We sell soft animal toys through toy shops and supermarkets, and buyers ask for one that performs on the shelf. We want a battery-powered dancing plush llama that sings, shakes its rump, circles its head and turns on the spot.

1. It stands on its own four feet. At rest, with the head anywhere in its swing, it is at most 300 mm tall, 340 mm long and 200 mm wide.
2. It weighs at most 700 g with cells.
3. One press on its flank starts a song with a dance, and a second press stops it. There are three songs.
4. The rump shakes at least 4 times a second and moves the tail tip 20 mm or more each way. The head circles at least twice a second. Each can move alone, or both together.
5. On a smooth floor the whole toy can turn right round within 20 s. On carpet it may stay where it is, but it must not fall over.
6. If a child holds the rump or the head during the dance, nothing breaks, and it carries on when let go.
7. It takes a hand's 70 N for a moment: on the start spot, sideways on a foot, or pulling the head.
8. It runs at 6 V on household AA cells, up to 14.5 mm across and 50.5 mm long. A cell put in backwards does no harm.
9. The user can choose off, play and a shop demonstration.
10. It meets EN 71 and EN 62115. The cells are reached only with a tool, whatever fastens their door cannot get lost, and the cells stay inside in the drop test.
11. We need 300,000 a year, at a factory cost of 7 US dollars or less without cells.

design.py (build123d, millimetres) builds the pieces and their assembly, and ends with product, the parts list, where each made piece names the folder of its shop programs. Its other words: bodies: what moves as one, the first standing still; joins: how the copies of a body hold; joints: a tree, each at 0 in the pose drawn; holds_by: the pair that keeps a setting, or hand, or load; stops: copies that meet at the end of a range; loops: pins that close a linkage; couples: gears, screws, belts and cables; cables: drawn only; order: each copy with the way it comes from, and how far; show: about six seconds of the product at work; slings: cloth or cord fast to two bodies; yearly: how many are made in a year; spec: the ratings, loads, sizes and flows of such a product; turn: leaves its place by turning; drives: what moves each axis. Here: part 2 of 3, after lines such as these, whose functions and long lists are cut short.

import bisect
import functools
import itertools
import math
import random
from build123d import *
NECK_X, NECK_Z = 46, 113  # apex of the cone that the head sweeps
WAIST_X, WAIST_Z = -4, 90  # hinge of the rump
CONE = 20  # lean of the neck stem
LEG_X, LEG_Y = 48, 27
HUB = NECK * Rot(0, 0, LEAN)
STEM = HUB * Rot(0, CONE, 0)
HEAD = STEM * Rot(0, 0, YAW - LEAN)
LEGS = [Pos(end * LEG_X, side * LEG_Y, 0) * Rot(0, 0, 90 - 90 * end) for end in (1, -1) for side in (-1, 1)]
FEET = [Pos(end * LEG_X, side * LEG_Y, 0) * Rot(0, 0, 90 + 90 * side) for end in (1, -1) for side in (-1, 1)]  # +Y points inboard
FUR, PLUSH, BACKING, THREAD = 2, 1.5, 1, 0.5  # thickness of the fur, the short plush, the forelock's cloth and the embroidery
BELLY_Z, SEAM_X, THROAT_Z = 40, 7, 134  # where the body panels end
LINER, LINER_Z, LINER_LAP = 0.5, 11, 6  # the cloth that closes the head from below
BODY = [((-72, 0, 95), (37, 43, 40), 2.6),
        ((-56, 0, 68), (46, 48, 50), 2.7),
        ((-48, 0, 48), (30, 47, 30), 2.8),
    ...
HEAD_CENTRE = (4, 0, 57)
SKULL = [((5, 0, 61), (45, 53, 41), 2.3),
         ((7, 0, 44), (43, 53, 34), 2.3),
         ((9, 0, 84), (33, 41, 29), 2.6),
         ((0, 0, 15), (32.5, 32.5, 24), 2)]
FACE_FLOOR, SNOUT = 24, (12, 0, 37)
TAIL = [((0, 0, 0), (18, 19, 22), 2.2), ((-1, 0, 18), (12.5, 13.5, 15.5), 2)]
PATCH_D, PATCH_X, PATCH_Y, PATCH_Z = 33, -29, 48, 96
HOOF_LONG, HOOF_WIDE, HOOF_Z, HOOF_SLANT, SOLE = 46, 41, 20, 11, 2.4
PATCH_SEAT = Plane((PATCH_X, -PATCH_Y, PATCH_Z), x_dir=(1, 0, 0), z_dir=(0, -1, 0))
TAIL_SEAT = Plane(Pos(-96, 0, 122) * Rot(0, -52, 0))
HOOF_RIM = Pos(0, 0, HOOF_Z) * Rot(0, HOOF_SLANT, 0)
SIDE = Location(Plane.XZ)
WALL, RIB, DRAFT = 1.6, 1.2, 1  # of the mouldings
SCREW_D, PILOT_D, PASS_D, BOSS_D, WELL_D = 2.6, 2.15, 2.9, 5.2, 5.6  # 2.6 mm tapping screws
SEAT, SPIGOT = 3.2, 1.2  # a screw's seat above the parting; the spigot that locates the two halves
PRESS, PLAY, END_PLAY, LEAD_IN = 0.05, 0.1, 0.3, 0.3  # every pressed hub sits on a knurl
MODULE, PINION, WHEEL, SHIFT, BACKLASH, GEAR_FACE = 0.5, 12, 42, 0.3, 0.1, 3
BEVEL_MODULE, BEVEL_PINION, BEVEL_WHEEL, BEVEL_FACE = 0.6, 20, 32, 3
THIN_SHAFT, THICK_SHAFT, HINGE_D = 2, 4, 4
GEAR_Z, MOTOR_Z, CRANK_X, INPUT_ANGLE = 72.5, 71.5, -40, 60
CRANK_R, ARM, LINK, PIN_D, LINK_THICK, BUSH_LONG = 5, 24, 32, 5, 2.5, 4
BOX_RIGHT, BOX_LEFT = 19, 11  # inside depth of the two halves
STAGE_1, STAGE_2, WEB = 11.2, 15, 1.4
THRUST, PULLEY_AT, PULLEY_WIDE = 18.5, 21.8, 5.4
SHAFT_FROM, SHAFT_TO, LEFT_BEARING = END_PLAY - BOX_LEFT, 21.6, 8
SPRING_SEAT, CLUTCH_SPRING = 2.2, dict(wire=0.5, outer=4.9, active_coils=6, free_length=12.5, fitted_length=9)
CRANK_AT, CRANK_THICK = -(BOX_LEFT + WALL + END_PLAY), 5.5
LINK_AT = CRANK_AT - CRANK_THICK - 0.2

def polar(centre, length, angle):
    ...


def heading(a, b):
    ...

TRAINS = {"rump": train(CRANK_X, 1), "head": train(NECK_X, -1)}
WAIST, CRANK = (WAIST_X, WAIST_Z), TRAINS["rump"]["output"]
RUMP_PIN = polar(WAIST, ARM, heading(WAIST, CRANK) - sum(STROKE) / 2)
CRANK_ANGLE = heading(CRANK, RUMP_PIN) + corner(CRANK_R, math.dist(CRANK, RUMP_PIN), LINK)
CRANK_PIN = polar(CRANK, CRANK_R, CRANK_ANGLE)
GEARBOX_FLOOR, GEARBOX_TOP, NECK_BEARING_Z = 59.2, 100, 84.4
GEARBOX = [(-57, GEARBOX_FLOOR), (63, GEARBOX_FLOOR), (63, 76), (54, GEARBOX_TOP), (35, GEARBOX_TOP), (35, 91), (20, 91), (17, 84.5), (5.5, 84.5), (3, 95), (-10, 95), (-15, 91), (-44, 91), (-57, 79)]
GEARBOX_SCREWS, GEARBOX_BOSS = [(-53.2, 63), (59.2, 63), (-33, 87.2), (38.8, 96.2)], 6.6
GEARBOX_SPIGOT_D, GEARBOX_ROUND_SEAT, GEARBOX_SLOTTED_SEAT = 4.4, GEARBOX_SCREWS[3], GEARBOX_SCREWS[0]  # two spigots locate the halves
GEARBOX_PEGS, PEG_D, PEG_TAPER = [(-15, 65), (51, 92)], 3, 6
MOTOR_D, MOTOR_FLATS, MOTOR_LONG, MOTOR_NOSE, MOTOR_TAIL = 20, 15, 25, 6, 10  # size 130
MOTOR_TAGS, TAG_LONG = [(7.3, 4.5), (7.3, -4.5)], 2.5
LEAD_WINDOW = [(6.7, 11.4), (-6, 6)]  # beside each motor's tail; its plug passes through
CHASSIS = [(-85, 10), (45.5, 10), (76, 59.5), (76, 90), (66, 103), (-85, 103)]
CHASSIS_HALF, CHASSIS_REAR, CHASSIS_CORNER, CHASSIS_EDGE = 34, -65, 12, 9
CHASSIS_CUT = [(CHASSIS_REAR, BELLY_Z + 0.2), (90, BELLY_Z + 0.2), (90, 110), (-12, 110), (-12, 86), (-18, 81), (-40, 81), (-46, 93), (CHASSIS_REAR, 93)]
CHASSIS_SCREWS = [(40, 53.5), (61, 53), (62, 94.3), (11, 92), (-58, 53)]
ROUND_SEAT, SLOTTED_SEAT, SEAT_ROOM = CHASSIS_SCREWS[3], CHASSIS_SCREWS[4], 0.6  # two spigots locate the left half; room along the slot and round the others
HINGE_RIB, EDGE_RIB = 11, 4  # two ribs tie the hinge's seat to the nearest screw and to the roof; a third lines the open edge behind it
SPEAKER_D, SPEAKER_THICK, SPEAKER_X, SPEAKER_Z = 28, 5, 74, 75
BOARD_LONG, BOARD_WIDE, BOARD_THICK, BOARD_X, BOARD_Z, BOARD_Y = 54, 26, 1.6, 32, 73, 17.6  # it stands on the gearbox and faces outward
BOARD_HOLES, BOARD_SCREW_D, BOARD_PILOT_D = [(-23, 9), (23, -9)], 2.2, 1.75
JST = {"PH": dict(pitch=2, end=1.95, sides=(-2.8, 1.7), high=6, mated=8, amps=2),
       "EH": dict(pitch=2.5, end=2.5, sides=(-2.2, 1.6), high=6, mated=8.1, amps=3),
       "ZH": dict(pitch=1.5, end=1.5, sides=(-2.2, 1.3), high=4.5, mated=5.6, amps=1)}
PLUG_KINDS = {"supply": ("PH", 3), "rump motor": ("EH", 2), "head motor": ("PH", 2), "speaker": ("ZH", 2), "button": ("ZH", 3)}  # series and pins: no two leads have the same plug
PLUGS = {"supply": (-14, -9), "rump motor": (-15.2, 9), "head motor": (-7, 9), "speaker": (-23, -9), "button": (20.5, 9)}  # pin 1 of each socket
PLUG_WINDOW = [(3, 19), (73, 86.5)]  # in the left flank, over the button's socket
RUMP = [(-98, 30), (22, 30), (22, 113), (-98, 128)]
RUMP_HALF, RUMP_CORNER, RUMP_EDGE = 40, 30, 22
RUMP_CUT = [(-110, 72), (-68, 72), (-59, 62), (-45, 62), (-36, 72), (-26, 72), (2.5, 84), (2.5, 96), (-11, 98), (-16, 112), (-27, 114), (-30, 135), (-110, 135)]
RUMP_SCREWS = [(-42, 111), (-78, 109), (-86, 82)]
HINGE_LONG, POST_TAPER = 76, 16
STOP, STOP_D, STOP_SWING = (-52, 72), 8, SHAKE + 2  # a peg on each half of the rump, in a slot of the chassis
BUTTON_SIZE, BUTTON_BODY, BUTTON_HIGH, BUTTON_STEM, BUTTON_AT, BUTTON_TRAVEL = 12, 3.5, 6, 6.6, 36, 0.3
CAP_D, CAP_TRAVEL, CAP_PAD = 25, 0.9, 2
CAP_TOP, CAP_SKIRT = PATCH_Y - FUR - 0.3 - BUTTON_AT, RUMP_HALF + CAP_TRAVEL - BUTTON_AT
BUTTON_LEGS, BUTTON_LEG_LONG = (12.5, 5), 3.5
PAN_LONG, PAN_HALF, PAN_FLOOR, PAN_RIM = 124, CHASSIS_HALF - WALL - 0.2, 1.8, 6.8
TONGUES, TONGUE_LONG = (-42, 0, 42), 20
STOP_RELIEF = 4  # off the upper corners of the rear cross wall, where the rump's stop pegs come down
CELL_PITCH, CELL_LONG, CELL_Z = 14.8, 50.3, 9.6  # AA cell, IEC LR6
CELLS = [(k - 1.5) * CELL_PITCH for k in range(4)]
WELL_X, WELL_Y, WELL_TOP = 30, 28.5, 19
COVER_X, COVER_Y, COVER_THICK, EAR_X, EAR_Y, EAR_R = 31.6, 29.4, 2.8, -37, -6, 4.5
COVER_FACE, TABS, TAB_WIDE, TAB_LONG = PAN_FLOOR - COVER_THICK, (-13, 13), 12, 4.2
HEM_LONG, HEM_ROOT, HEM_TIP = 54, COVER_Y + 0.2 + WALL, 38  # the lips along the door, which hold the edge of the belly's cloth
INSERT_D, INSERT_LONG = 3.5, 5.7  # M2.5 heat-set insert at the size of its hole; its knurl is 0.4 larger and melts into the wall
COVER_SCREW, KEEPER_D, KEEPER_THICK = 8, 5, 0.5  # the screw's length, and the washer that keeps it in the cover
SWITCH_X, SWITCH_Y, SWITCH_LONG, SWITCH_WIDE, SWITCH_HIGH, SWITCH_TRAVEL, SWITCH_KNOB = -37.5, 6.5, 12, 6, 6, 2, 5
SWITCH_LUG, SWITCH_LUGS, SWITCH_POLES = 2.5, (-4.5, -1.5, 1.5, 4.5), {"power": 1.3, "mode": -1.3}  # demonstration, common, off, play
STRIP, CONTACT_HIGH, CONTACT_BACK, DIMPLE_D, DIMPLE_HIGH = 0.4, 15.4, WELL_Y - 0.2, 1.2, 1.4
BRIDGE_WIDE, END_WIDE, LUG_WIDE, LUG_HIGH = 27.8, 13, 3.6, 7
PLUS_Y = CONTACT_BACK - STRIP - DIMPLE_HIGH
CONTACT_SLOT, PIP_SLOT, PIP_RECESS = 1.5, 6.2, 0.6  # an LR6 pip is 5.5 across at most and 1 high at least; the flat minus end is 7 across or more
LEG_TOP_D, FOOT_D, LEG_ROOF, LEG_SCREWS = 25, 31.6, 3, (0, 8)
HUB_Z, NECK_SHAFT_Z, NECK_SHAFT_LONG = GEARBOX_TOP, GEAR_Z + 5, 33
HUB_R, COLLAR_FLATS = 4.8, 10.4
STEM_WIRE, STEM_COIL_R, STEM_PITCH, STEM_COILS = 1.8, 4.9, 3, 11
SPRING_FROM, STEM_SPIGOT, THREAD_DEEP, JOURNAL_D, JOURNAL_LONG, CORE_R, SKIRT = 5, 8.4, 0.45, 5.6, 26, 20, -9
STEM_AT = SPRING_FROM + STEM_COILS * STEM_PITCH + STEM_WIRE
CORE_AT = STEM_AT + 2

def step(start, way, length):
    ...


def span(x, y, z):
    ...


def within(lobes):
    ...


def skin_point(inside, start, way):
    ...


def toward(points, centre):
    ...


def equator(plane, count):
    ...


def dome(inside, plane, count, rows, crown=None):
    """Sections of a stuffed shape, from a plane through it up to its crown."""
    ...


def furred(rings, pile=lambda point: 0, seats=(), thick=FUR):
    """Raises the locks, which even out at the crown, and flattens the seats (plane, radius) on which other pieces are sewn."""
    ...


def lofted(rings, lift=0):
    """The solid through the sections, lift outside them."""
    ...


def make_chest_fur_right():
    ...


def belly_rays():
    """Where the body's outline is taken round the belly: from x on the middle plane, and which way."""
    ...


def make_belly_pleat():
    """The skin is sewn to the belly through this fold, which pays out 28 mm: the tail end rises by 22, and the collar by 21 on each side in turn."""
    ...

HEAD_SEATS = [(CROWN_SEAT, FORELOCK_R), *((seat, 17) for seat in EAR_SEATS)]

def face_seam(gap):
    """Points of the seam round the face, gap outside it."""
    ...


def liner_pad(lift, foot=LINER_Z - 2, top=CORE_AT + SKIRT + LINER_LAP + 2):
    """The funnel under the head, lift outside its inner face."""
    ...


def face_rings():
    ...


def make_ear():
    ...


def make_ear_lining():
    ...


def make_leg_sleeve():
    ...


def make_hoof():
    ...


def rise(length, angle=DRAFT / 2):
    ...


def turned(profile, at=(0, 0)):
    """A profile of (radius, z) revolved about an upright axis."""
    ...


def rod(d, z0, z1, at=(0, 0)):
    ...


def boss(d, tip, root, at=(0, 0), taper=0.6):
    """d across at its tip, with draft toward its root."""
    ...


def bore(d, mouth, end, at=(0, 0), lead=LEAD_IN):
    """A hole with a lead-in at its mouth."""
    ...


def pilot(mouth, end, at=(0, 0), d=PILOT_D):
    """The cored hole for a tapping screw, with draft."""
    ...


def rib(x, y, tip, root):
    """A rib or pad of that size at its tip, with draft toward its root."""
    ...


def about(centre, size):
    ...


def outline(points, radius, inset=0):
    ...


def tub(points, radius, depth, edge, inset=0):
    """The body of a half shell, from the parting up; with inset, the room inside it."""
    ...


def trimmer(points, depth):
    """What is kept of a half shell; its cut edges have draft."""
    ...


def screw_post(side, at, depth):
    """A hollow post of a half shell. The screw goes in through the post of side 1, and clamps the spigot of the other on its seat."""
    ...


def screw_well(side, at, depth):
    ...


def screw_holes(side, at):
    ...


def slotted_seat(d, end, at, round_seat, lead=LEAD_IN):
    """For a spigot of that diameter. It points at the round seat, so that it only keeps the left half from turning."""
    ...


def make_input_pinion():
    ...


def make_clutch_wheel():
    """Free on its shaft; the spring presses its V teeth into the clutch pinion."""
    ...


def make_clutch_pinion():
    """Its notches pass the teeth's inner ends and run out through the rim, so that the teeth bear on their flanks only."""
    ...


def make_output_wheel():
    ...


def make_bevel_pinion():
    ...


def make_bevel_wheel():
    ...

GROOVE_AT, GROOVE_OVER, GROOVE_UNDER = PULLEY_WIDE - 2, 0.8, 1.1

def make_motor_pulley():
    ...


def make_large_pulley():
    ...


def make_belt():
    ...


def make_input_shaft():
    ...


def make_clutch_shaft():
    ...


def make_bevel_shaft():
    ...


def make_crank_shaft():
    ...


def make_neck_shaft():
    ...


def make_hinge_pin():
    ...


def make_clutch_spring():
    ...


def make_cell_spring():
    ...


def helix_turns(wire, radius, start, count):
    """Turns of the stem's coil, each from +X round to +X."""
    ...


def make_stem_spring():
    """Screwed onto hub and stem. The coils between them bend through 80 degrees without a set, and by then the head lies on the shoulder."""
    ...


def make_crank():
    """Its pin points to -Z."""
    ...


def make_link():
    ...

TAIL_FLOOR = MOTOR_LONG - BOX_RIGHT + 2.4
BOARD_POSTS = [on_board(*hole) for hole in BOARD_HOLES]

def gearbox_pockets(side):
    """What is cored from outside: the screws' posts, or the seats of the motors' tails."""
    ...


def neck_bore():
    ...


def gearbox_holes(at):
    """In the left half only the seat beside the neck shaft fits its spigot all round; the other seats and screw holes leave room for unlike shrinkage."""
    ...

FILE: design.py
def gearbox_half(side):
    """The gears' shafts run through the right half and, all but the crank's, end blind in the left; the neck shaft lies in the parting. The left half carries the board. It hangs on the hinge pin, which takes the link's thrust."""
    inside = BOX_RIGHT if side > 0 else BOX_LEFT
    outside = inside + WALL
    journals = [(shafts[name], THICK_SHAFT if name == "output" else THIN_SHAFT) for shafts in TRAINS.values() for name in ("input", "cluster", "output")]
    motors = [shafts["motor"] for shafts in TRAINS.values()]
    with BuildPart() as half:
        add(tub(GEARBOX, 3, outside, 2))
        add(tub(GEARBOX, 3, outside, 2, WALL), mode=Mode.SUBTRACT)
        add([boss(GEARBOX_BOSS - 0.4, 0, inside + 0.5, at) if side > 0 else boss(GEARBOX_BOSS, 0, inside + 0.2, at) for at in GEARBOX_SCREWS])
        add(rib((NECK_X - 4, NECK_X + 12.2), (NECK_BEARING_Z, NECK_BEARING_Z + 2), 0, inside + 0.5))
        add(rib((NECK_X - 5, NECK_X + 4), (GEARBOX_TOP - 3, GEARBOX_TOP - 1.2), 0, inside + 0.2))
        if side > 0:
            add([rod(d + 3, THRUST + PLAY, SHAFT_TO + PLAY, at) for at, d in journals])
            flats = sorted(x + way * (MOTOR_FLATS + PLAY) / 2 for x, _ in motors for way in (-1, 1))
            add([rib(x, (MOTOR_Z - 3, MOTOR_Z + 7), inside - 3, inside + 0.5) for x in ((flats[0] - RIB, flats[0]), flats[1:3], (flats[3], flats[3] + RIB))])
            add([rod(GEARBOX_SPIGOT_D, -SPIGOT, 0, at) for at in GEARBOX_SCREWS])
            add([bore(d + PLAY, THRUST + PLAY, SHAFT_TO + 1, at) for at, d in journals], mode=Mode.SUBTRACT)
            add([bore(MOTOR_NOSE + PLAY, inside, outside, at) for at in motors], mode=Mode.SUBTRACT)
            add([pilot(-SPIGOT, 7.5, at) for at in GEARBOX_SCREWS], mode=Mode.SUBTRACT)
        else:
            add([boss(d + 3, LEFT_BEARING, inside + 0.5, at) for at, d in journals])
            add([boss(MOTOR_TAIL + 3, MOTOR_LONG - BOX_RIGHT + END_PLAY, inside + 0.5, at) for at in motors])
            add([bore(d + PLAY, LEFT_BEARING, outside if at == CRANK else inside, at) for at, d in journals], mode=Mode.SUBTRACT)
            add([bore(MOTOR_TAIL + PLAY, MOTOR_LONG - BOX_RIGHT + END_PLAY, TAIL_FLOOR, at) for at in motors], mode=Mode.SUBTRACT)
            add([Pos(*at) * span(*LEAD_WINDOW, (inside, outside)) for at in motors], mode=Mode.SUBTRACT)
            add([boss(BOSS_D - 0.2, BOARD_Y, outside - 0.5, at) for at in BOARD_POSTS])
            add([pilot(BOARD_Y, outside - 0.5, at, BOARD_PILOT_D) for at in BOARD_POSTS], mode=Mode.SUBTRACT)
            add([hole for at in GEARBOX_SCREWS for hole in gearbox_holes(at)], mode=Mode.SUBTRACT)
        add([bore(PEG_D + 2 * PLAY, outside, inside, at) for at in GEARBOX_PEGS] + gearbox_pockets(side), mode=Mode.SUBTRACT)
        add(bore(HINGE_D + 2 * PLAY, outside, inside, WAIST), mode=Mode.SUBTRACT)
        add(neck_bore(), mode=Mode.SUBTRACT)
        if side < 0:
            mirror(about=Plane.XY, mode=Mode.REPLACE)
    return half.part


def make_gearbox_right():
    return gearbox_half(1)


def make_gearbox_left():
    return gearbox_half(-1)


# ---------------------------------------------------------------- chassis and rump
def chassis_body(inset=0):
    return tub(CHASSIS, CHASSIS_CORNER, CHASSIS_HALF, CHASSIS_EDGE, inset)


def chassis_openings():
    """The neck's hole, the speaker's grille and the notch for its wires, all open to the parting."""
    back = SPEAKER_X - SPEAKER_THICK
    grille = [rib((SPEAKER_X - 1, SPEAKER_X + 4), about(SPEAKER_Z + 4 * k, 1.8), 11 - 1.5 * abs(k), -1) for k in range(-2, 3)]
    return [Solid.make_cylinder(HUB_R + 0.5, 8, Plane((NECK_X, GEARBOX_TOP - 1, 0), z_dir=(0, 1, 0))), *grille, rib((back - 3, back + 1), about(SPEAKER_Z - 10.5, 4), 5, -1)]


def stop_slot():
    """Its ends take a hand's force on the rump, just past the crank's dead centres."""
    wide = STOP_D + 2 * END_PLAY
    swing = STOP_SWING - math.degrees(END_PLAY / math.dist(WAIST, STOP))
    with BuildPart() as slot:
        with BuildSketch(Plane.XY.offset(CHASSIS_HALF - WALL)):
            SlotArc(Edge.make_three_point_arc(*(polar(WAIST, math.dist(WAIST, STOP), heading(WAIST, STOP) + k * swing) for k in (-1, 0, 1))), wide)
        extrude(amount=WALL, dir=(0, 0, 1))
    return slot.part


def flank_rib(a, b, wide, deep):
    """A rib inside the chassis's flank, from a to b."""
    return Pos(*a) * Rot(0, 0, heading(a, b)) * rib((-wide / 4, math.dist(a, b) + wide / 4), about(0, wide), CHASSIS_HALF - WALL - deep, CHASSIS_HALF)


def chassis_holes(side, at):
    """In the left half only the seat beside the hinge fits its spigot all round; the other seats and screw holes leave room for unlike shrinkage."""
    if side > 0 or at == ROUND_SEAT:
        return screw_holes(-side, at)
    return [rod(SCREW_D + SEAT_ROOM, 0, SEAT, at), slotted_seat(BOSS_D, SPIGOT, at, ROUND_SEAT) if at == SLOTTED_SEAT else bore(BOSS_D + SEAT_ROOM, 0, SPIGOT, at)]


def chassis_half(side):
    """Everything is laid into the right half and plugged in there; the left half is the lid, and its screws go in from the left."""
    inside, gearbox = CHASSIS_HALF - WALL, (BOX_RIGHT if side > 0 else BOX_LEFT) + WALL
    back, top, bottom = SPEAKER_X - SPEAKER_THICK - 0.4, SPEAKER_Z + SPEAKER_D / 2 + 0.1, SPEAKER_Z - SPEAKER_D / 2 - 0.1
    inner = [*(screw_post(-side, at, CHASSIS_HALF) for at in CHASSIS_SCREWS),
             rib((back - RIB, back), (bottom - RIB, top + RIB), 0, CHASSIS_HALF),
             *(rib((back - RIB, SPEAKER_X + 2), y, 0, CHASSIS_HALF) for y in ((top, top + RIB), (bottom - RIB, bottom))),
             rib((back - RIB, SPEAKER_X + 2), about(SPEAKER_Z, RIB), SPEAKER_D / 2 + 0.1, CHASSIS_HALF),
             *(flank_rib(WAIST, to, RIB, HINGE_RIB) for to in (CHASSIS_SCREWS[3], (WAIST_X, CHASSIS[-1][1]))),
             *(flank_rib(a, b, 2 * WALL, EDGE_RIB) for a, b in itertools.pairwise(CHASSIS_CUT[3:7]))]
    with BuildPart() as half:
        add(chassis_body())
        add(chassis_body(WALL), mode=Mode.SUBTRACT)
        add([piece & chassis_body(WALL / 2).fuse(span((CHASSIS_REAR, 90), (45, 101), (-2, 0))) for piece in inner])
        add(trimmer(CHASSIS_CUT, CHASSIS_HALF), mode=Mode.INTERSECT)
        add(boss(HINGE_D + 3.6, gearbox + PLAY, inside + 0.5, WAIST))  # a strut: a squeeze of the flanks passes through the gearbox
        add([part for at in GEARBOX_PEGS for part in (boss(5.6, gearbox + PLAY, inside + 0.5, at, PEG_TAPER), turned([(0, gearbox - 1.5), (PEG_D / 2 - 0.3, gearbox - 1.5), (PEG_D / 2, gearbox - 1.2), (PEG_D / 2, gearbox + 1), (0, gearbox + 1)], at))])
        add(chassis_pockets(side) + chassis_openings(), mode=Mode.SUBTRACT)
        add([hole for at in CHASSIS_SCREWS for hole in chassis_holes(side, at)], mode=Mode.SUBTRACT)
        add([bore(HINGE_D + PLAY, CHASSIS_HALF, inside - 6, WAIST), boss(HINGE_D + 0.4, inside - 6, gearbox, WAIST), stop_slot()], mode=Mode.SUBTRACT)
        add([span(about(x, TONGUE_LONG + 0.2), (BELLY_Z + PAN_RIM - PAN_FLOOR - PLAY, BELLY_Z + PAN_RIM + PLAY), (inside - 1, CHASSIS_HALF)) for x in TONGUES], mode=Mode.SUBTRACT)
        if side < 0:
            with BuildSketch(Plane.XY.offset(inside)):
                with Locations([tuple(sum(ends) / 2 for ends in PLUG_WINDOW)]):
                    RectangleRounded(*(high - low for low, high in PLUG_WINDOW), 2)
            extrude(amount=WALL, mode=Mode.SUBTRACT)
            mirror(about=Plane.XY, mode=Mode.REPLACE)
    return half.part


def chassis_pockets(side):
    """What is cored from outside: the screws' wells and the pegs that hold the gearbox."""
    gearbox = (BOX_RIGHT if side > 0 else BOX_LEFT) + WALL
    return [*(screw_well(-side, at, CHASSIS_HALF) for at in CHASSIS_SCREWS), *(boss(2.8, gearbox + 1.6, CHASSIS_HALF + 1, at, PEG_TAPER) for at in GEARBOX_PEGS)]


def make_chassis_right():
    return chassis_half(1)


def make_chassis_left():
    return chassis_half(-1)


def rump_body(inset=0):
    return tub(RUMP, RUMP_CORNER, RUMP_HALF, RUMP_EDGE, inset)


def rump_pockets(side):
    """What is cored from outside: the screws' wells, the stop peg, and the button's seat or the link's post."""
    wells = [*(screw_well(side, at, RUMP_HALF) for at in RUMP_SCREWS), boss(STOP_D - 3, CHASSIS_HALF - 1.5, RUMP_HALF, STOP), boss(STOP_D + 2, CHASSIS_HALF + 2.2, RUMP_HALF + 1, STOP)]
    if side > 0:
        return [*wells, rib(about(PATCH_X, BUTTON_SIZE + 1.2), about(PATCH_Z, BUTTON_SIZE + 0.2), BUTTON_AT, RUMP_HALF + 1)]
    return [*wells, boss(5, LINK_THICK - LINK_AT + 2.5, RUMP_HALF + 1, RUMP_PIN, POST_TAPER) - boss(4.8, LINK_THICK - LINK_AT + 8, 0, RUMP_PIN)]


def rump_ribs():
    """They carry a thumb's force from the button to the hinge, and from there to the stop peg."""
    runs = [((PATCH_X, PATCH_Z), 44, 2.9), ((PATCH_X, PATCH_Z), 44, -2.9), (STOP, math.dist(WAIST, STOP), 2.7)]
    return [Pos(*WAIST) * Rot(0, 0, heading(WAIST, to)) * rib((0, long), about(aside, 1.9), CHASSIS_HALF + 2 * END_PLAY, RUMP_HALF) for to, long, aside in runs]


def rump_half(side):
    """A hood that rocks on the hinge pin over the gearbox. The right half carries the button, the left the post and bronze bush for the link."""
    inner, shoulder, tip = [screw_post(side, at, RUMP_HALF) for at in RUMP_SCREWS] + rump_ribs(), LINK_THICK - LINK_AT + 0.2, CHASSIS_HALF - 3
    guard = BUTTON_AT + CAP_TOP - CAP_TRAVEL
    if side > 0:
        inner.append(rib(about(PATCH_X, BUTTON_SIZE + 4), about(PATCH_Z, BUTTON_SIZE + 3), BUTTON_AT - WALL, RUMP_HALF))
    else:
        inner.append(boss(7.4, shoulder, RUMP_HALF, RUMP_PIN, POST_TAPER))
    with BuildPart() as half:
        add(rump_body())
        if side > 0:
            add(turned([(CAP_D / 2 + 0.3, 30), (CAP_D / 2 + 2, 30), (CAP_D / 2 + 1.8, guard), (CAP_D / 2 + 0.5, guard)], (PATCH_X, PATCH_Z)))
            add(rib(about(PATCH_X, 1.4), (PATCH_Z + CAP_D / 2 - 2.5, PATCH_Z + CAP_D / 2 + 1), RUMP_HALF, 30))  # the cap lands on it where the flank curves away
        add(rump_body(WALL), mode=Mode.SUBTRACT)
        add([piece & rump_body(WALL / 2).fuse(span((-95, 0), (70, 120), (-2, 0))) for piece in inner])
        add(trimmer(RUMP_CUT, RUMP_HALF), mode=Mode.INTERSECT)
        add([boss(HINGE_D + 4, CHASSIS_HALF + END_PLAY, RUMP_HALF - 1, WAIST), boss(STOP_D + 5, CHASSIS_HALF + 2 * END_PLAY, RUMP_HALF - 1, STOP)])
        add(turned([(0, tip), (STOP_D / 2 - 0.5, tip), (STOP_D / 2 - 0.03, tip + 0.5), (STOP_D / 2 + 0.02, CHASSIS_HALF + 1), (0, CHASSIS_HALF + 1)], STOP))
        add(rump_pockets(side), mode=Mode.SUBTRACT)
        add([hole for at in RUMP_SCREWS for hole in screw_holes(side, at)], mode=Mode.SUBTRACT)
        add(bore(HINGE_D + 2 * PLAY, CHASSIS_HALF + END_PLAY, HINGE_LONG / 2 + END_PLAY, WAIST), mode=Mode.SUBTRACT)
        if side > 0:
            add([span(about(x, 2), about(PATCH_Z, 8), (BUTTON_AT - WALL, BUTTON_AT)) for x in about(PATCH_X, BUTTON_SIZE - 0.8)], mode=Mode.SUBTRACT)
        else:
            seat = BUSH_LONG - LINK_AT - 0.2
            add([rod(PIN_D + PLAY / 2, shoulder, seat, RUMP_PIN), pilot(seat, shoulder + 8.2, RUMP_PIN)], mode=Mode.SUBTRACT)
            mirror(about=Plane.XY, mode=Mode.REPLACE)
    return half.part


def make_rump_right():
    return rump_half(1)


def make_rump_left():
    return rump_half(-1)


def make_button_cap():
    """It presses the switch through a foam pad. Its skirt lands on the rump when the pad gives about 10 N, and it is then flush with its guard."""
    under = BUTTON_HIGH + CAP_PAD
    with BuildPart() as cap:
        add(turned([(0, CAP_TOP), (CAP_D / 2 - 0.1, CAP_TOP), (CAP_D / 2, CAP_SKIRT), (CAP_D / 2 - 1.3, CAP_SKIRT), (CAP_D / 2 - 1.4, under), (0, under)]))
        fillet(cap.edges().group_by(Axis.Z)[-1], 1)
        add(rod(BUTTON_STEM + 2.4, under - 3, under))
        add(bore(BUTTON_STEM + 2 * PLAY, under - 3, under), mode=Mode.SUBTRACT)
    return cap.part


def make_button_pad():
    with BuildPart() as pad:
        with BuildSketch():
            Circle(BUTTON_STEM / 2)
        extrude(amount=CAP_PAD)
    return pad.part


# ---------------------------------------------------------------- battery box and legs
def oblong(x, y, radius):
    return outline([(-x, -y), (x, -y), (x, y), (-x, y)], radius)


def cover_sketch(grow=0):
    """The cover with the ear for its screw."""
    with BuildSketch() as sketch:
        RectangleRounded(2 * (COVER_X + grow), 2 * (COVER_Y + grow), 1.5 + grow)
        with Locations((EAR_X + EAR_R, EAR_Y)):
            SlotCenterToCenter(2 * EAR_R, 2 * (EAR_R + grow))
        fillet([v for v in vertices() if abs(v.X + COVER_X + grow) < 0.01 and abs(v.Y - EAR_Y) < EAR_R + 1], 2.5 - grow)
    return sketch.sketch


def pan_body(inset=0):
    with BuildPart() as body:
        extrude(oblong(PAN_LONG / 2 - inset, PAN_HALF - inset, 10 - inset).moved(Pos(0, 0, PAN_RIM)), PAN_RIM - PAN_FLOOR * bool(inset), dir=(0, 0, -1), taper=DRAFT)
    return body.part


def pan_hollows():
    """What is formed from below: the cells' well, the cover's rebate and the slots for its tabs."""
    with BuildPart() as hollow:
        extrude(oblong(WELL_X, WELL_Y, 0.8), WELL_TOP - WALL, dir=(0, 0, 1), taper=DRAFT / 2)
        extrude(cover_sketch(0.2), PAN_FLOOR, dir=(0, 0, 1))
        add([span((WELL_X - 1, COVER_X + 0.2), about(y, TAB_WIDE + 0.6), (0, PAN_FLOOR + 1.6)) for y in TABS])
    return hollow.part


LEG_SEATS = [(place.position.X, place.position.Y) for place in LEGS]
LEG_HOLES = [tuple((place * Pos(0, y)).position)[:2] for place in FEET for y in LEG_SCREWS]
CONTACT_RIBS = {1: [0], -1: [-CELL_PITCH, CELL_PITCH]}
PLUS_ENDS = [(x, -(-1) ** k) for k, x in enumerate(CELLS)]  # each cell, and the side that its pip points to


def hem_lip(side):
    """The cloth is glued into the groove between this lip and the tray, so that a pull shears the glue and no finger finds its edge."""
    root, low = HEM_ROOT - WALL, -PLUSH - WALL
    profile = [(root, 0.5), (root, 0), (root + rise(low, DRAFT), low), (HEM_TIP - 0.8, low), (HEM_TIP, low + 0.6), (HEM_TIP, -PLUSH - 0.1), (HEM_ROOT, -PLUSH), (HEM_ROOT, 0.5)]
    return Solid.extrude(Face(Wire.make_polygon([(-HEM_LONG / 2, side * y, z) for y, z in profile])), (HEM_LONG, 0, 0))


def contact_lips(side):
    """The contacts slide in behind these lips. At a plus end they leave a slot for the pip only, so that a cell the wrong way round makes no contact."""
    lips = [*(about(x, 4.2) for x in CONTACT_RIBS[side]), (-WELL_X - 0.5, 2.2 - WELL_X), (WELL_X - 2.2, WELL_X + 0.5)]
    lips += [sorted((x + way * PIP_SLOT / 2, x + way * (CELL_PITCH / 2 + 0.8))) for x, plus in PLUS_ENDS if plus == side for way in (-1, 1)]
    return [rib(x, sorted((side * (PLUS_Y - PIP_RECESS), side * (WELL_Y - CONTACT_SLOT))), PAN_FLOOR + 0.2, WELL_TOP - WALL + 0.2) for x in lips]

def make_battery_box():
    """The belly: a tray that carries the cells, the mode switch and the four legs. A cross wall ties each pair of legs together."""
    roof, step_top, insert_top = WELL_TOP - WALL, PAN_FLOOR + WALL, PAN_FLOOR + INSERT_LONG
    with BuildPart() as box:
        add(pan_body())
        add(pan_body(WALL), mode=Mode.SUBTRACT)
        add([span(about(x, TONGUE_LONG), sorted((side * (PAN_HALF - 1), side * CHASSIS_HALF)), (PAN_RIM - PAN_FLOOR, PAN_RIM)) for x in TONGUES for side in (-1, 1)])
        add(span((-COVER_X - WALL, COVER_X + WALL), (1 - PAN_HALF, PAN_HALF - 1), (PAN_FLOOR, step_top)))
        extrude(oblong(WELL_X + WALL, WELL_Y + WALL, 2.4), WELL_TOP, dir=(0, 0, 1), taper=DRAFT / 2)
        add(span((EAR_X - EAR_R - WALL, -COVER_X), about(EAR_Y, 2 * (EAR_R + WALL)), (PAN_FLOOR, step_top)))
        add(boss(2 * INSERT_D + 0.4, insert_top + 3, step_top, (EAR_X, EAR_Y)))
        add(span(about(SWITCH_X, SWITCH_WIDE + 2.6), about(SWITCH_Y, SWITCH_LONG + 2.6), (PAN_FLOOR, PAN_FLOOR + 2.9)))
        add([rib(about(x, 1.4), about(0, 2 * PAN_HALF - 1.6), WELL_TOP - 1, PAN_FLOOR) for x in (-LEG_X, LEG_X)])
        chamfer(box.edges().filter_by(Axis.X).filter_by_position(Axis.X, *about(-LEG_X, RIB)).group_by(Axis.Z)[-1], STOP_RELIEF)
        add([rib(sorted((x, math.copysign(WELL_X + 1, x))), about(y - math.copysign(1, y), 1.4), PAN_RIM - 1, PAN_FLOOR) for x, y in LEG_SEATS])
        add([boss(BOSS_D + 0.4, PAN_RIM + 2.4, PAN_FLOOR, at) for at in LEG_HOLES])
        add(pan_hollows(), mode=Mode.SUBTRACT)
        add([hem_lip(side) for side in (-1, 1)])
        add([span((COVER_X, COVER_X + WALL + 1), about(y, TAB_WIDE + 0.6), (PAN_FLOOR, step_top)) for y in TABS], mode=Mode.SUBTRACT)
        add([rib(about(x, RIB), (-WELL_Y + 5, WELL_Y - 5), roof - 3.5, roof + 0.2) for x in (-CELL_PITCH, 0, CELL_PITCH)])
        for side, middles in CONTACT_RIBS.items():
            add([rib(about(x, RIB), sorted((side * (WELL_Y - CONTACT_SLOT - 0.5), side * (WELL_Y + 0.5))), PAN_FLOOR + 0.2, roof + 0.2) for x in middles])
            add(contact_lips(side))
        add([span(about(x, LUG_WIDE + 0.4), (-CONTACT_BACK - 0.05, 1 - CONTACT_BACK), (roof - 0.1, WELL_TOP)) for x in (CELLS[0], CELLS[-1])], mode=Mode.SUBTRACT)
        add([pilot(0, PAN_RIM + 1, at) for at in LEG_HOLES] + [bore(INSERT_D, PAN_FLOOR, insert_top, (EAR_X, EAR_Y), 0.2), rod(PASS_D, insert_top, insert_top + 1.5, (EAR_X, EAR_Y))], mode=Mode.SUBTRACT)
        add(span(about(SWITCH_X, SWITCH_WIDE + PLAY), about(SWITCH_Y, SWITCH_LONG + PLAY), (PAN_FLOOR, PAN_RIM)), mode=Mode.SUBTRACT)
        add(span(about(SWITCH_X, 3.6), about(SWITCH_Y, 3 + 2 * SWITCH_TRAVEL + PLAY), (0, PAN_FLOOR)), mode=Mode.SUBTRACT)
    return box.part


def make_battery_cover():
    """In a fall on the hooves the cells bow it by less than 5 mm, which draws its tabs back by 1."""
    with BuildPart() as cover:
        extrude(cover_sketch().moved(Pos(0, 0, COVER_FACE)), COVER_THICK, dir=(0, 0, 1))
        add([span((COVER_X - 2.2, COVER_X + TAB_LONG), about(y, TAB_WIDE), (PAN_FLOOR + PLAY, PAN_FLOOR + 1.4)) for y in TABS])
        add([span((COVER_X - 2.2, COVER_X), about(y, TAB_WIDE), (PAN_FLOOR, PAN_FLOOR + PLAY)) for y in TABS])
        add([span((-WELL_X + 3, WELL_X - 3), about(y, RIB), (PAN_FLOOR, CELL_Z - 7.25)) for y in (-20, 0, 20)])
        add([bore(2.7, COVER_FACE, PAN_FLOOR, (EAR_X, EAR_Y), 0.2), rod(KEEPER_D + 0.4, PAN_FLOOR - KEEPER_THICK, PAN_FLOOR, (EAR_X, EAR_Y))], mode=Mode.SUBTRACT)
    return cover.part


CONTACT_PILOT, CONTACT_Z = 1.6, BELLY_Z + WELL_TOP - WALL - CONTACT_HIGH
DIMPLE_AT = BELLY_Z + CELL_Z - CONTACT_Z


def contact_sketch(wide, lug):
    with BuildSketch() as plate:
        with Locations((0, CONTACT_HIGH / 2)):
            RectangleRounded(wide, CONTACT_HIGH, 1)
        if lug:
            with Locations((0, CONTACT_HIGH + LUG_HIGH / 2 - 1)):
                RectangleRounded(LUG_WIDE, LUG_HIGH + 2, 1)
    return plate.sketch


def contact_pilot(lug):
    return (0, CONTACT_HIGH + LUG_HIGH - 2 if lug else CONTACT_HIGH / 2)


def contact(wide, dimples, lug):
    """A plate with a dimple on each cell's axis: it meets a plus pip, or centres the spring of a minus end."""
    def dimple(x, base):
        return turned([(0, base), (DIMPLE_D / 2 + DIMPLE_HIGH, base), (DIMPLE_D / 2, base + DIMPLE_HIGH), (0, base + DIMPLE_HIGH)], (x, DIMPLE_AT))
    with BuildPart() as part:
        extrude(contact_sketch(wide, lug), STRIP, dir=(0, 0, 1))
        add([dimple(x, STRIP) for x in dimples])
        add([rod(CONTACT_PILOT, 0, STRIP, contact_pilot(lug)), *(dimple(x, 0) for x in dimples)], mode=Mode.SUBTRACT)
    return part.part


def make_bridge_contact():
    return contact(BRIDGE_WIDE, about(0, CELL_PITCH), False)


def make_end_contact():
    return contact(END_WIDE, [0], True)


def leg_profile(inset):
    floor, top = SOLE + PLUSH, BELLY_Z - LEG_ROOF * inset / WALL
    return [(0, floor), (FOOT_D / 2 - inset, floor), (FOOT_D / 2 - 0.2 - inset, floor + 5), (LEG_TOP_D / 2 + 1 - inset, floor + 14), (LEG_TOP_D / 2 - inset, top), (0, top)]


def make_leg():
    """Open below, so that the driver reaches its two screws."""
    with BuildPart() as leg:
        add(turned(leg_profile(0)))
        chamfer(leg.edges().group_by(Axis.Z)[-1], 0.5)
        add(turned(leg_profile(WALL)), mode=Mode.SUBTRACT)
        add([bore(PASS_D, BELLY_Z, BELLY_Z - LEG_ROOF, (0, y)) for y in LEG_SCREWS], mode=Mode.SUBTRACT)
    return leg.part


SOLE_LONG, SOLE_WIDE, HEEL_X, HEEL_R, SOLE_SLOPE = 37, 32, 12, 60, 3


def make_sole():
    """A slippery glide, crowned toward a point ahead of the leg's axis; past 3 degrees of lean the toy stands on the outer rims, 86 mm apart.
    With the head alone at 180 rpm the lightly loaded front pair slides round the way that the head circles."""
    blend = [polar((HEEL_X, HEEL_R), HEEL_R, SOLE_SLOPE * k / 2 - 90) for k in range(3)]
    rim = polar(blend[2], SOLE_LONG, SOLE_SLOPE)
    with BuildPart() as sole:
        with BuildSketch(Plane.XZ):
            with BuildLine():
                ThreePointArc(*blend)
                Polyline(blend[2], rim, (rim[0], SOLE), (HEEL_X, SOLE), blend[0])
            make_face()
        revolve(axis=Axis((HEEL_X, 0, 0), (0, 0, 1)))
        with BuildSketch():
            SlotOverall(SOLE_LONG, SOLE_WIDE)
        extrude(amount=SOLE, mode=Mode.INTERSECT)
    return sole.part


def make_belly_panel():
    """Closes the fur between the legs, which pin it, and leaves the battery cover and the switch free. Along the door its edges lie in the grooves of the battery box."""
    with BuildPart() as belly:
        with BuildSketch():
            with BuildLine():
                Spline(*[skin_point(within(BODY), (x, 0, BELLY_Z), way)[:2] for x, way in belly_rays()], periodic=True)
            make_face()
            with Locations(*LEG_SEATS):
                Circle(LEG_TOP_D / 2 + 0.2, mode=Mode.SUBTRACT)
            RectangleRounded(2 * COVER_X + 0.8, 2 * COVER_Y + 0.8, 2, mode=Mode.SUBTRACT)
            Rectangle(HEM_LONG + 0.4, 2 * HEM_ROOT + 0.4, mode=Mode.SUBTRACT)
            Polygon((-COVER_X, -15), (EAR_X - EAR_R - 1.5, -11.5), (EAR_X - EAR_R - 1.5, 11.5), (-COVER_X, 15), align=None, mode=Mode.SUBTRACT)
        extrude(amount=PLUSH, dir=(0, 0, -1))
    return belly.part


# The chest fur slides over these pads of open-cell foam. A notch leaves the button's lead free; the round one lies on the speaker's grille
PAD, FLANK_PAD = 8, [(5, 56), (60, 56), (60, 90), (14, 90), (14, 79), (5, 79)]


def make_flank_pad():
    with BuildPart() as pad:
        extrude(outline(FLANK_PAD, 3), PAD, dir=(0, 0, 1))
    return pad.part


def make_chest_pad():
    with BuildPart() as pad:
        with BuildSketch():
            Circle(SPEAKER_D / 2)
        extrude(amount=PAD)
    return pad.part


# ---------------------------------------------------------------- neck and head core
LEANING = Rot(0, CONE, 0)
HUB_BORE_TOP = NECK_SHAFT_Z + NECK_SHAFT_LONG - NECK_Z
THREAD_R, SEAT_R = STEM_COIL_R - STEM_WIRE / 2, STEM_COIL_R + STEM_WIRE / 2 + 0.2


def threaded_spigot(way):
    """From a seat at z = 0, up or down. The spring screws tight into its round thread, which is flattened where the mould parts."""
    crest, tip, first = THREAD_R + THREAD_DEEP, way * STEM_SPIGOT, way * STEM_WIRE / 2 - (1 if way > 0 else 3) * STEM_PITCH
    with BuildPart() as spigot:
        add(turned([(0, 0), (crest, 0), (crest, tip - way * 0.8), (crest - 0.8, tip), (0, tip)]))
        for turn in helix_turns(STEM_WIRE + PLAY, STEM_COIL_R + (PLAY + PRESS) / 2, first, 4):
            add(turn, mode=Mode.SUBTRACT)
        Box(2 * THREAD_R - 0.2, 2 * SEAT_R, 3 * STEM_SPIGOT, mode=Mode.INTERSECT)
    return spigot.part


def make_neck_hub():
    """Its origin is the apex of the cone. The shaft is pressed in to the floor of its bore; the hub rests on the gearbox, and so sets the bevel's mesh. A slot cores the leaning spigot out."""
    with BuildPart() as hub:
        add(turned([(0, HUB_Z - NECK_Z), (HUB_R, HUB_Z - NECK_Z), (HUB_R, 0), (0, 0)]))
        Sphere(HUB_R)
        add(LEANING * turned([(0, 0), (HUB_R - 0.1, 0), (HUB_R - 0.1, SPRING_FROM - 2.4), (SEAT_R, SPRING_FROM - 1.4), (SEAT_R, SPRING_FROM), (0, SPRING_FROM)]))
        add(LEANING * Pos(0, 0, SPRING_FROM) * threaded_spigot(1))
        add(bore(THICK_SHAFT - PRESS, HUB_Z - NECK_Z, HUB_BORE_TOP), mode=Mode.SUBTRACT)
        add([LEANING * SIDE * rib(about(0, 2.2), (0.6, SPRING_FROM + STEM_SPIGOT - 2), 0, side * 7) for side in (-1, 1)], mode=Mode.SUBTRACT)
    return hub.part


def make_stem():
    """The flats on its collar hold it while the head's screw is driven."""
    collar = CORE_AT - STEM_AT
    top = collar + JOURNAL_LONG + 0.3
    with BuildPart() as stem:
        add(turned([(0, 0), (SEAT_R, 0), (SEAT_R, collar), (JOURNAL_D / 2 + rise(JOURNAL_LONG, 0.6), collar), (JOURNAL_D / 2, top - 0.3), (JOURNAL_D / 2 - 0.3, top), (0, top)]))
        Box(3 * SEAT_R, COLLAR_FLATS, 3 * top, mode=Mode.INTERSECT)
        add(threaded_spigot(-1))
        add([boss(2.8, top - 9, -STEM_SPIGOT), pilot(top, top - 9)], mode=Mode.SUBTRACT)
    return stem.part


CORE_FINS = 4


def core_profile(inset):
    return [(0, SKIRT), (CORE_R - inset, SKIRT), (CORE_R - 1 - inset, JOURNAL_LONG + 4 - inset / 2), (CORE_R - 7 - inset / 2, JOURNAL_LONG + 12 - inset), (0, JOURNAL_LONG + 12 - inset)]


def core_fins():
    """They key the core in the stuffing."""
    return [rib((CORE_R - 6, CORE_R + 3), about(0, 1.4), JOURNAL_LONG + 2, SKIRT).moved(Rot(0, 0, 360 * (k + 0.5) / CORE_FINS)) - turned(core_profile(WALL / 2)) for k in range(CORE_FINS)]


def core_well():
    return boss(8.4, JOURNAL_LONG, JOURNAL_LONG + 13)


def make_head_core():
    """Turns freely on the stem, so that the fur keeps the face pointing one way while the stem goes round."""
    with BuildPart() as core:
        add(turned(core_profile(0)))
        add(turned(core_profile(WALL)), mode=Mode.SUBTRACT)
        add(core_fins())
        add([boss(9, 0, JOURNAL_LONG), boss(11.2, JOURNAL_LONG - WALL, JOURNAL_LONG + 11)])
        add([core_well(), boss(JOURNAL_D + 2 * PLAY, JOURNAL_LONG, 0), bore(JOURNAL_D + 0.7, 0, 0.5)], mode=Mode.SUBTRACT)
    return core.part


# ---------------------------------------------------------------- bought parts
SQUEEZE = 0.6  # the stuffing presses this far into the backing of the fur


def make_rump_wadding():
    rings = dome(within(BODY), Plane((-28, 0, 90), x_dir=(0, 0, -1), z_dir=(-1, 0, 0)), 40, 14)
    with BuildPart() as wadding:
        add(lofted(furred(rings, seats=[(TAIL_SEAT, 23), (PATCH_SEAT, PATCH_D / 2 + 4)]), SQUEEZE - FUR / 2))
        add(span((-130, 0), (-70, 70), (76, 160)), mode=Mode.INTERSECT)
        add([SIDE * part for part in (rump_body(), rump_body().mirror(Plane.XY), rod(CAP_D + 5, 0, 60, (PATCH_X, PATCH_Z)))], mode=Mode.SUBTRACT)
    return wadding.part


def make_head_stuffing():
    """It fills the head down to the chin, between the liner and the fur, up to the wall behind the face."""
    jaw = [[skin_point(within(SKULL), (HEAD_CENTRE[0], 0, z), way) for way in equator(Plane.XY, 36)] for z in range(LINER_Z + 1, HEAD_CENTRE[2], 5)]
    rings = jaw + dome(within(SKULL), Plane(HEAD_CENTRE), 36, 12)
    face = [[step(HEAD_CENTRE, way, (x - HEAD_CENTRE[0]) / way[0]) for way in toward(face_seam(1.5 * FUR)[::2], HEAD_CENTRE)] for x in (FACE_FLOOR - FUR, 60)]
    with BuildPart() as stuffing:
        add(lofted(furred(rings, seats=HEAD_SEATS), -FUR / 2))
        add(span((-70, 70), (-70, 70), (LINER_Z + 4, 120)), mode=Mode.INTERSECT)
        add(Solid.make_loft([Wire([Edge.make_spline(ring, periodic=True)]) for ring in face], ruled=True), mode=Mode.SUBTRACT)
        add([liner_pad(LINER), *(Pos(0, 0, CORE_AT) * part for part in (turned(core_profile(0)), *core_fins()))], mode=Mode.SUBTRACT)
    return stuffing.part


def make_face_stuffing():
    with BuildPart() as stuffing:
        add(lofted([ring[::2] for ring in face_rings()], -PLUSH / 2))
    return stuffing.part


def make_tail_stuffing():
    with BuildPart() as stuffing:
        add(lofted(furred(dome(within(TAIL), Plane.XY, 20, 10)), SQUEEZE - FUR / 2))
    return stuffing.part


def make_motor_case():
    with BuildPart() as case:
        Cylinder(MOTOR_D / 2, MOTOR_LONG, align=(Align.CENTER, Align.CENTER, Align.MAX))
        Box(MOTOR_FLATS, MOTOR_D, 2 * MOTOR_LONG, mode=Mode.INTERSECT)
        add([rod(MOTOR_NOSE, 0, 1.6), rod(MOTOR_TAIL, -MOTOR_LONG - 2, -MOTOR_LONG)])
        add([span(about(x, 0.3), about(y, 2), (-MOTOR_LONG - TAG_LONG, -MOTOR_LONG)) for x, y in MOTOR_TAGS])
        add(rod(THIN_SHAFT + PLAY / 2, 1 - MOTOR_LONG, 1.6), mode=Mode.SUBTRACT)
    return case.part


def make_motor_rotor():
    with BuildPart() as rotor:
        add(rod(THIN_SHAFT, 1.1 - MOTOR_LONG, 9.5))
    return rotor.part


def make_cell():
    with BuildPart() as cell:
        add(turned([(0, 0), (6.75, 0), (7.15, 0.5), (7.15, 48.6), (6.75, 49.1), (2.55, 49.1), (2.55, CELL_LONG), (0, CELL_LONG)]))
    return cell.part


def make_speaker():
    with BuildPart() as speaker:
        add(turned([(0, -0.6), (SPEAKER_D / 2 - 1.5, -0.6), (SPEAKER_D / 2 - 1.5, 0), (SPEAKER_D / 2, 0), (SPEAKER_D / 2, -2.4), (8, -3), (8, -SPEAKER_THICK), (0, -SPEAKER_THICK)]))
    return speaker.part


def make_mode_switch():
    with BuildPart() as switch:
        add(span(about(0, SWITCH_WIDE), about(0, SWITCH_LONG), (0, SWITCH_HIGH)))
        add(span(about(0, 3.1), about(0, 3 + 2 * SWITCH_TRAVEL), (0, 2)), mode=Mode.SUBTRACT)
        add([span(about(x, 0.5), about(y, 1.4), (SWITCH_HIGH, SWITCH_HIGH + SWITCH_LUG)) for x in SWITCH_POLES.values() for y in SWITCH_LUGS])
    return switch.part


def make_mode_slider():
    with BuildPart() as slider:
        add(span(about(0, 3), about(0, 3), (-SWITCH_KNOB, 2)))
    return slider.part


def make_button_switch():
    with BuildPart() as switch:
        add(span(about(0, BUTTON_SIZE), about(0, BUTTON_SIZE), (0, BUTTON_BODY)))
        add([span(about(x, 0.5), about(y, 1), (-BUTTON_LEG_LONG, 1)) for x in about(0, BUTTON_LEGS[0] - 0.1) for y in about(0, BUTTON_LEGS[1])])
        add(rod(BUTTON_STEM + PLAY, 2 - BUTTON_TRAVEL, BUTTON_BODY), mode=Mode.SUBTRACT)
    return switch.part


def make_button_plunger():
    with BuildPart() as plunger:
        add(rod(BUTTON_STEM, 2, BUTTON_HIGH))
    return plunger.part


def tapping_screw(length, d=SCREW_D, flange=0):
    r = 0.95 * d
    head = [(flange / 2, 0), (flange / 2, 0.6), (r, 0.6)] if flange else [(r, 0)]
    with BuildPart() as screw:
        add(turned([(0, -length), (0.1 * d, -length), (d / 2, 0.8 * d - length), (d / 2, 0), *head, (r, 0.48 * d), (0.64 * d, 0.83 * d), (0, 0.83 * d)]))
        add([span(about(0, a), about(0, b), (0.4 * d, d)) for a, b in ((d, 0.6), (0.6, d))], mode=Mode.SUBTRACT)
    return screw.part


def make_gearbox_screw():
    return tapping_screw(18)


def make_shell_screw():
    return tapping_screw(10)


def make_board_screw():
    return tapping_screw(6.5, BOARD_SCREW_D)


def make_washer_screw():
    return tapping_screw(8, flange=7)


def make_link_screw():
    return tapping_screw(10, flange=7)


def make_link_bush():
    with BuildPart() as bush:
        add(turned([(1.5, 0), (PIN_D / 2, 0), (PIN_D / 2, BUSH_LONG), (1.5, BUSH_LONG)]))
    return bush.part


def make_cover_screw():
    with BuildPart() as screw:
        add(turned([(0, -COVER_SCREW), (0.95, -COVER_SCREW), (1.25, 0.3 - COVER_SCREW), (1.25, 0), (2.5, 0), (2.5, 0.94), (1.45, 2.1), (0, 2.1)]))
        add([span(about(0, a), about(0, b), (1, 3)) for a, b in ((2.4, 0.6), (0.6, 2.4))], mode=Mode.SUBTRACT)
    return screw.part


def make_cover_insert():
    with BuildPart() as insert:
        add(turned([(1.25, -INSERT_LONG), (INSERT_D / 2, -INSERT_LONG), (INSERT_D / 2, 0), (1.25, 0)]))
    return insert.part


def make_cover_washer():
    with BuildPart() as washer:
        add(turned([(1.25, 0), (KEEPER_D / 2, 0), (KEEPER_D / 2, KEEPER_THICK), (1.25, KEEPER_THICK)]))
    return washer.part


def plug_sizes(name):
    """The sizes of a lead's series, and how far its last pin lies from its first."""
    series, pins = PLUG_KINDS[name]
    return {**JST[series], "row": (pins - 1) * JST[series]["pitch"]}


def plug_block(size, inset, z):
    return span((inset - size["end"], size["row"] + size["end"] - inset), (size["sides"][0] + inset, size["sides"][1] - inset), z)


def plug_key(size, z):
    return span((0.5, size["row"] - 0.5), (size["sides"][1] - 1, size["sides"][1]), z)


def socket(name):
    """Its origin is pin 1, on the face of the board; a slot in one wall takes the plug's key."""
    size = plug_sizes(name)
    with BuildPart() as part:
        add(plug_block(size, 0, (0, size["high"])))
        add([plug_block(size, 0.5, (1.2, size["high"])), plug_key(size, (2, size["high"]))], mode=Mode.SUBTRACT)
    return part.part


def plug(name):
    size = plug_sizes(name)
    grip = size["high"] + 0.5
    with BuildPart() as part:
        add([plug_block(size, 0.5 - PRESS / 2, (1.2, grip)), plug_block(size, 0, (grip, size["mated"])), plug_key(size, (2.5, grip))])
    return part.part


def make_supply_socket():
    return socket("supply")


def make_supply_plug():
    return plug("supply")


def make_rump_socket():
    return socket("rump motor")


def make_rump_plug():
    return plug("rump motor")


def make_lead_socket():
    return socket("head motor")


def make_lead_plug():
    return plug("head motor")


def make_speaker_socket():
    return socket("speaker")


def make_speaker_plug():
    return plug("speaker")


def make_button_socket():
    return socket("button")


def make_button_plug():
    return plug("button")


def make_board():
    with BuildPart() as board:
        with BuildSketch():
            RectangleRounded(BOARD_LONG, BOARD_WIDE, 2)
            with Locations(*BOARD_HOLES):
                Circle(2.7 / 2, mode=Mode.SUBTRACT)
        extrude(amount=BOARD_THICK)
    return board.part


# ================================================================ places
RIGHT, LEFT, UP, DOWN = [0, -1, 0], [0, 1, 0], [0, 0, 1], [0, 0, -1]
FLIP = Rot(180, 0, 0)
STEM_WAY = list(Plane(STEM).z_dir)
SWITCH_SEAT = Pos(SWITCH_X, SWITCH_Y, BELLY_Z + PAN_FLOOR)


def across(at, right, turn=0):
    """A place given in side view, so far to the right of the middle plane."""
    return SIDE * Pos(*at, right) * Rot(0, 0, turn)


def meshed(shafts, name, teeth, mate):
    """The turn of a gear that puts it in mesh with the cluster, whose first teeth point along +X."""
    line = heading(shafts["cluster"], shafts[name])
    return line + 180 + 180 / teeth + line * mate / teeth


def contact_seat(x, side):
    return Plane((x, side * CONTACT_BACK, CONTACT_Z), x_dir=(side, 0, 0), z_dir=(0, -side, 0)).location


def world(at, right=0):
    return [at[0], -right, at[1]]


BUTTON_SEAT = across((PATCH_X, PATCH_Z), BUTTON_AT)
BOARD_SEAT = across((BOARD_X, BOARD_Z), -BOARD_Y) * Rot(0, 180, 0)
SOCKETS = {name: BOARD_SEAT * Pos(*at, BOARD_THICK) for name, at in PLUGS.items()}

if __name__ == "__main__":
    trains = list(TRAINS.values())
    motor_case, motor_rotor, motor_pulley, large_pulley, belt = make_motor_case(), make_motor_rotor(), make_motor_pulley(), make_large_pulley(), make_belt()
    input_shaft, input_pinion, output_wheel = make_input_shaft(), make_input_pinion(), make_output_wheel()
    clutch_shaft, clutch_spring, clutch_wheel, clutch_pinion = make_clutch_shaft(), make_clutch_spring(), make_clutch_wheel(), make_clutch_pinion()
    gearbox_screw, shell_screw, board_screw, washer_screw = make_gearbox_screw(), make_shell_screw(), make_board_screw(), make_washer_screw()
    cell, bridge_contact, end_contact, leg, sole = make_cell(), make_bridge_contact(), make_end_contact(), make_leg(), make_sole()
    cell_spring, flank_pad = make_cell_spring(), make_flank_pad()
    ear, ear_lining, leg_sleeve, hoof = make_ear(), make_ear_lining(), make_leg_sleeve(), make_hoof()
    assembly = Compound(children=[
        SIDE * make_chassis_right(),  # Chassis right-1
        SIDE * make_chassis_left(),  # Chassis left-1
        *[across(at, -SEAT) * FLIP * shell_screw for at in CHASSIS_SCREWS],  # Chassis screw
        SIDE * make_gearbox_right(),  # Gearbox right-1
        SIDE * make_gearbox_left(),  # Gearbox left-1
        *[across(at, -BOX_LEFT - WALL) * FLIP * gearbox_screw for at in GEARBOX_SCREWS],  # Gearbox screw
        *[across(t["motor"], BOX_RIGHT) * motor_case for t in trains],  # Motor case
        *[across(t["motor"], BOX_RIGHT) * motor_rotor for t in trains],  # Motor rotor
        *[across(t["motor"], PULLEY_AT) * motor_pulley for t in trains],  # Motor pulley
        *[across(t["input"], PULLEY_AT + GROOVE_AT, heading(t["input"], t["motor"])) * belt for t in trains],  # Belt
        *[across(t["input"], PULLEY_AT) * large_pulley for t in trains],  # Large pulley
        *[across(t["input"], 0) * input_shaft for t in trains],  # Input shaft
        *[across(t["input"], STAGE_1 - 1, meshed(t, "input", PINION, WHEEL)) * input_pinion for t in trains],  # Input pinion
        *[across(t["cluster"], 0) * clutch_shaft for t in trains],  # Clutch shaft
        *[across(t["cluster"], SPRING_SEAT) * clutch_spring for t in trains],  # Clutch spring
        *[across(t["cluster"], STAGE_1) * clutch_wheel for t in trains],  # Clutch wheel
        *[across(t["cluster"], STAGE_1 + WEB) * clutch_pinion for t in trains],  # Clutch pinion
        *[across(t["output"], STAGE_2, meshed(t, "output", WHEEL, PINION)) * output_wheel for t in trains],  # Output wheel
        across(CRANK, 0) * make_crank_shaft(),  # Crank shaft-1
        across(CRANK, CRANK_AT, CRANK_ANGLE) * make_crank(),  # Crank-1
        across(CRANK_PIN, LINK_AT - LINK_THICK, heading(CRANK_PIN, RUMP_PIN)) * make_link(),  # Link-1
        across(CRANK_PIN, LINK_AT - LINK_THICK - 0.2) * FLIP * washer_screw,  # Crank screw-1
        across(RUMP_PIN, LINK_AT + 0.2 - BUSH_LONG) * make_link_bush(),  # Link bush-1
        across(RUMP_PIN, LINK_AT + 0.2) * make_link_screw(),  # Link screw-1
        across(WAIST, 0) * make_hinge_pin(),  # Hinge pin-1
        SIDE * make_rump_right(),  # Rump right-1
        SIDE * make_rump_left(),  # Rump left-1
        *[across(at, SEAT) * shell_screw for at in RUMP_SCREWS],  # Rump screw
        BUTTON_SEAT * make_button_switch(),  # Button switch-1
        BUTTON_SEAT * make_button_plunger(),  # Button plunger-1
        BUTTON_SEAT * Pos(0, 0, BUTTON_HIGH) * make_button_pad(),  # Button pad-1
        BUTTON_SEAT * make_button_cap(),  # Button cap-1
        across(TRAINS["head"]["output"], 0) * make_bevel_shaft(),  # Bevel shaft-1
        across(TRAINS["head"]["output"], 0) * make_bevel_pinion(),  # Bevel pinion-1
        Pos(NECK_X, 0, GEAR_Z) * Rot(0, 0, 180 / BEVEL_WHEEL) * make_bevel_wheel(),  # Bevel wheel-1
        Pos(NECK_X, 0, NECK_SHAFT_Z) * make_neck_shaft(),  # Neck shaft-1
        HUB * make_neck_hub(),  # Neck hub-1
        STEM * Pos(0, 0, SPRING_FROM) * make_stem_spring(),  # Stem spring-1
        STEM * Pos(0, 0, STEM_AT) * make_stem(),  # Stem-1
        HEAD * Pos(0, 0, CORE_AT) * make_head_core(),  # Head core-1
        STEM * Pos(0, 0, CORE_AT + JOURNAL_LONG + 0.3) * washer_screw,  # Head screw-1
        Pos(0, 0, BELLY_Z) * make_battery_box(),  # Battery box-1
        Pos(0, 0, BELLY_Z) * make_battery_cover(),  # Battery cover-1
        Pos(EAR_X, EAR_Y, BELLY_Z + COVER_FACE) * FLIP * make_cover_screw(),  # Cover screw-1
        Pos(EAR_X, EAR_Y, BELLY_Z + PAN_FLOOR) * FLIP * make_cover_washer(),  # Cover washer-1
        Pos(EAR_X, EAR_Y, BELLY_Z + PAN_FLOOR) * FLIP * make_cover_insert(),  # Cover insert-1
        *[Pos(x, side * PLUS_Y, BELLY_Z + CELL_Z) * Rot(-90 * side, 0, 0) * Pos(0, 0, -CELL_LONG) * cell for x, side in PLUS_ENDS],  # Cell
        *[contact_seat(x, -side) * Pos(0, DIMPLE_AT, STRIP) * cell_spring for x, side in PLUS_ENDS],  # Cell spring
        *[contact_seat(x, side) * bridge_contact for x, side in ((-CELL_PITCH, 1), (0, -1), (CELL_PITCH, 1))],  # Bridge contact
        *[contact_seat(x, -1) * end_contact for x in (CELLS[0], CELLS[-1])],  # End contact
        SWITCH_SEAT * make_mode_switch(),  # Mode switch-1
        SWITCH_SEAT * make_mode_slider(),  # Mode slider-1
        BOARD_SEAT * make_board(),  # Board-1
        *[BOARD_SEAT * Pos(*at, BOARD_THICK) * board_screw for at in BOARD_HOLES],  # Board screw
        SOCKETS["supply"] * make_supply_socket(),  # Supply socket-1
        SOCKETS["supply"] * make_supply_plug(),  # Supply plug-1
        SOCKETS["rump motor"] * make_rump_socket(),  # Rump socket-1
        SOCKETS["rump motor"] * make_rump_plug(),  # Rump plug-1
        SOCKETS["head motor"] * make_lead_socket(),  # Lead socket-1
        SOCKETS["head motor"] * make_lead_plug(),  # Lead plug-1
        SOCKETS["speaker"] * make_speaker_socket(),  # Speaker socket-1
        SOCKETS["speaker"] * make_speaker_plug(),  # Speaker plug-1
        SOCKETS["button"] * make_button_socket(),  # Button socket-1
        SOCKETS["button"] * make_button_plug(),  # Button plug-1
        Pos(SPEAKER_X, 0, SPEAKER_Z) * Rot(0, 90, 0) * make_speaker(),  # Speaker-1
        *[place * leg for place in FEET],  # Leg
        *[Pos(*at, BELLY_Z - LEG_ROOF) * FLIP * shell_screw for at in LEG_HOLES],  # Leg screw
        *[place * leg_sleeve for place in LEGS],  # Leg sleeve

        *[place * HOOF_RIM * hoof for place in LEGS],  # Hoof
        *[Pos(*at) * sole for at in LEG_SEATS],  # Sole
        Pos(0, 0, BELLY_Z) * make_belly_panel(),  # Belly panel-1
        Pos() * make_belly_pleat(),  # Belly pleat-1
        *[across((0, 0), right) * flank_pad for right in (CHASSIS_HALF, -CHASSIS_HALF - PAD)],  # Flank pad
        Pos(CHASSIS[2][0], 0, SPEAKER_Z) * Rot(0, 90, 0) * make_chest_pad(),  # Chest pad-1
        Pos() * make_rump_wadding(),  # Rump wadding-1
        Pos() * make_chest_fur_right(),  # Chest fur right-1
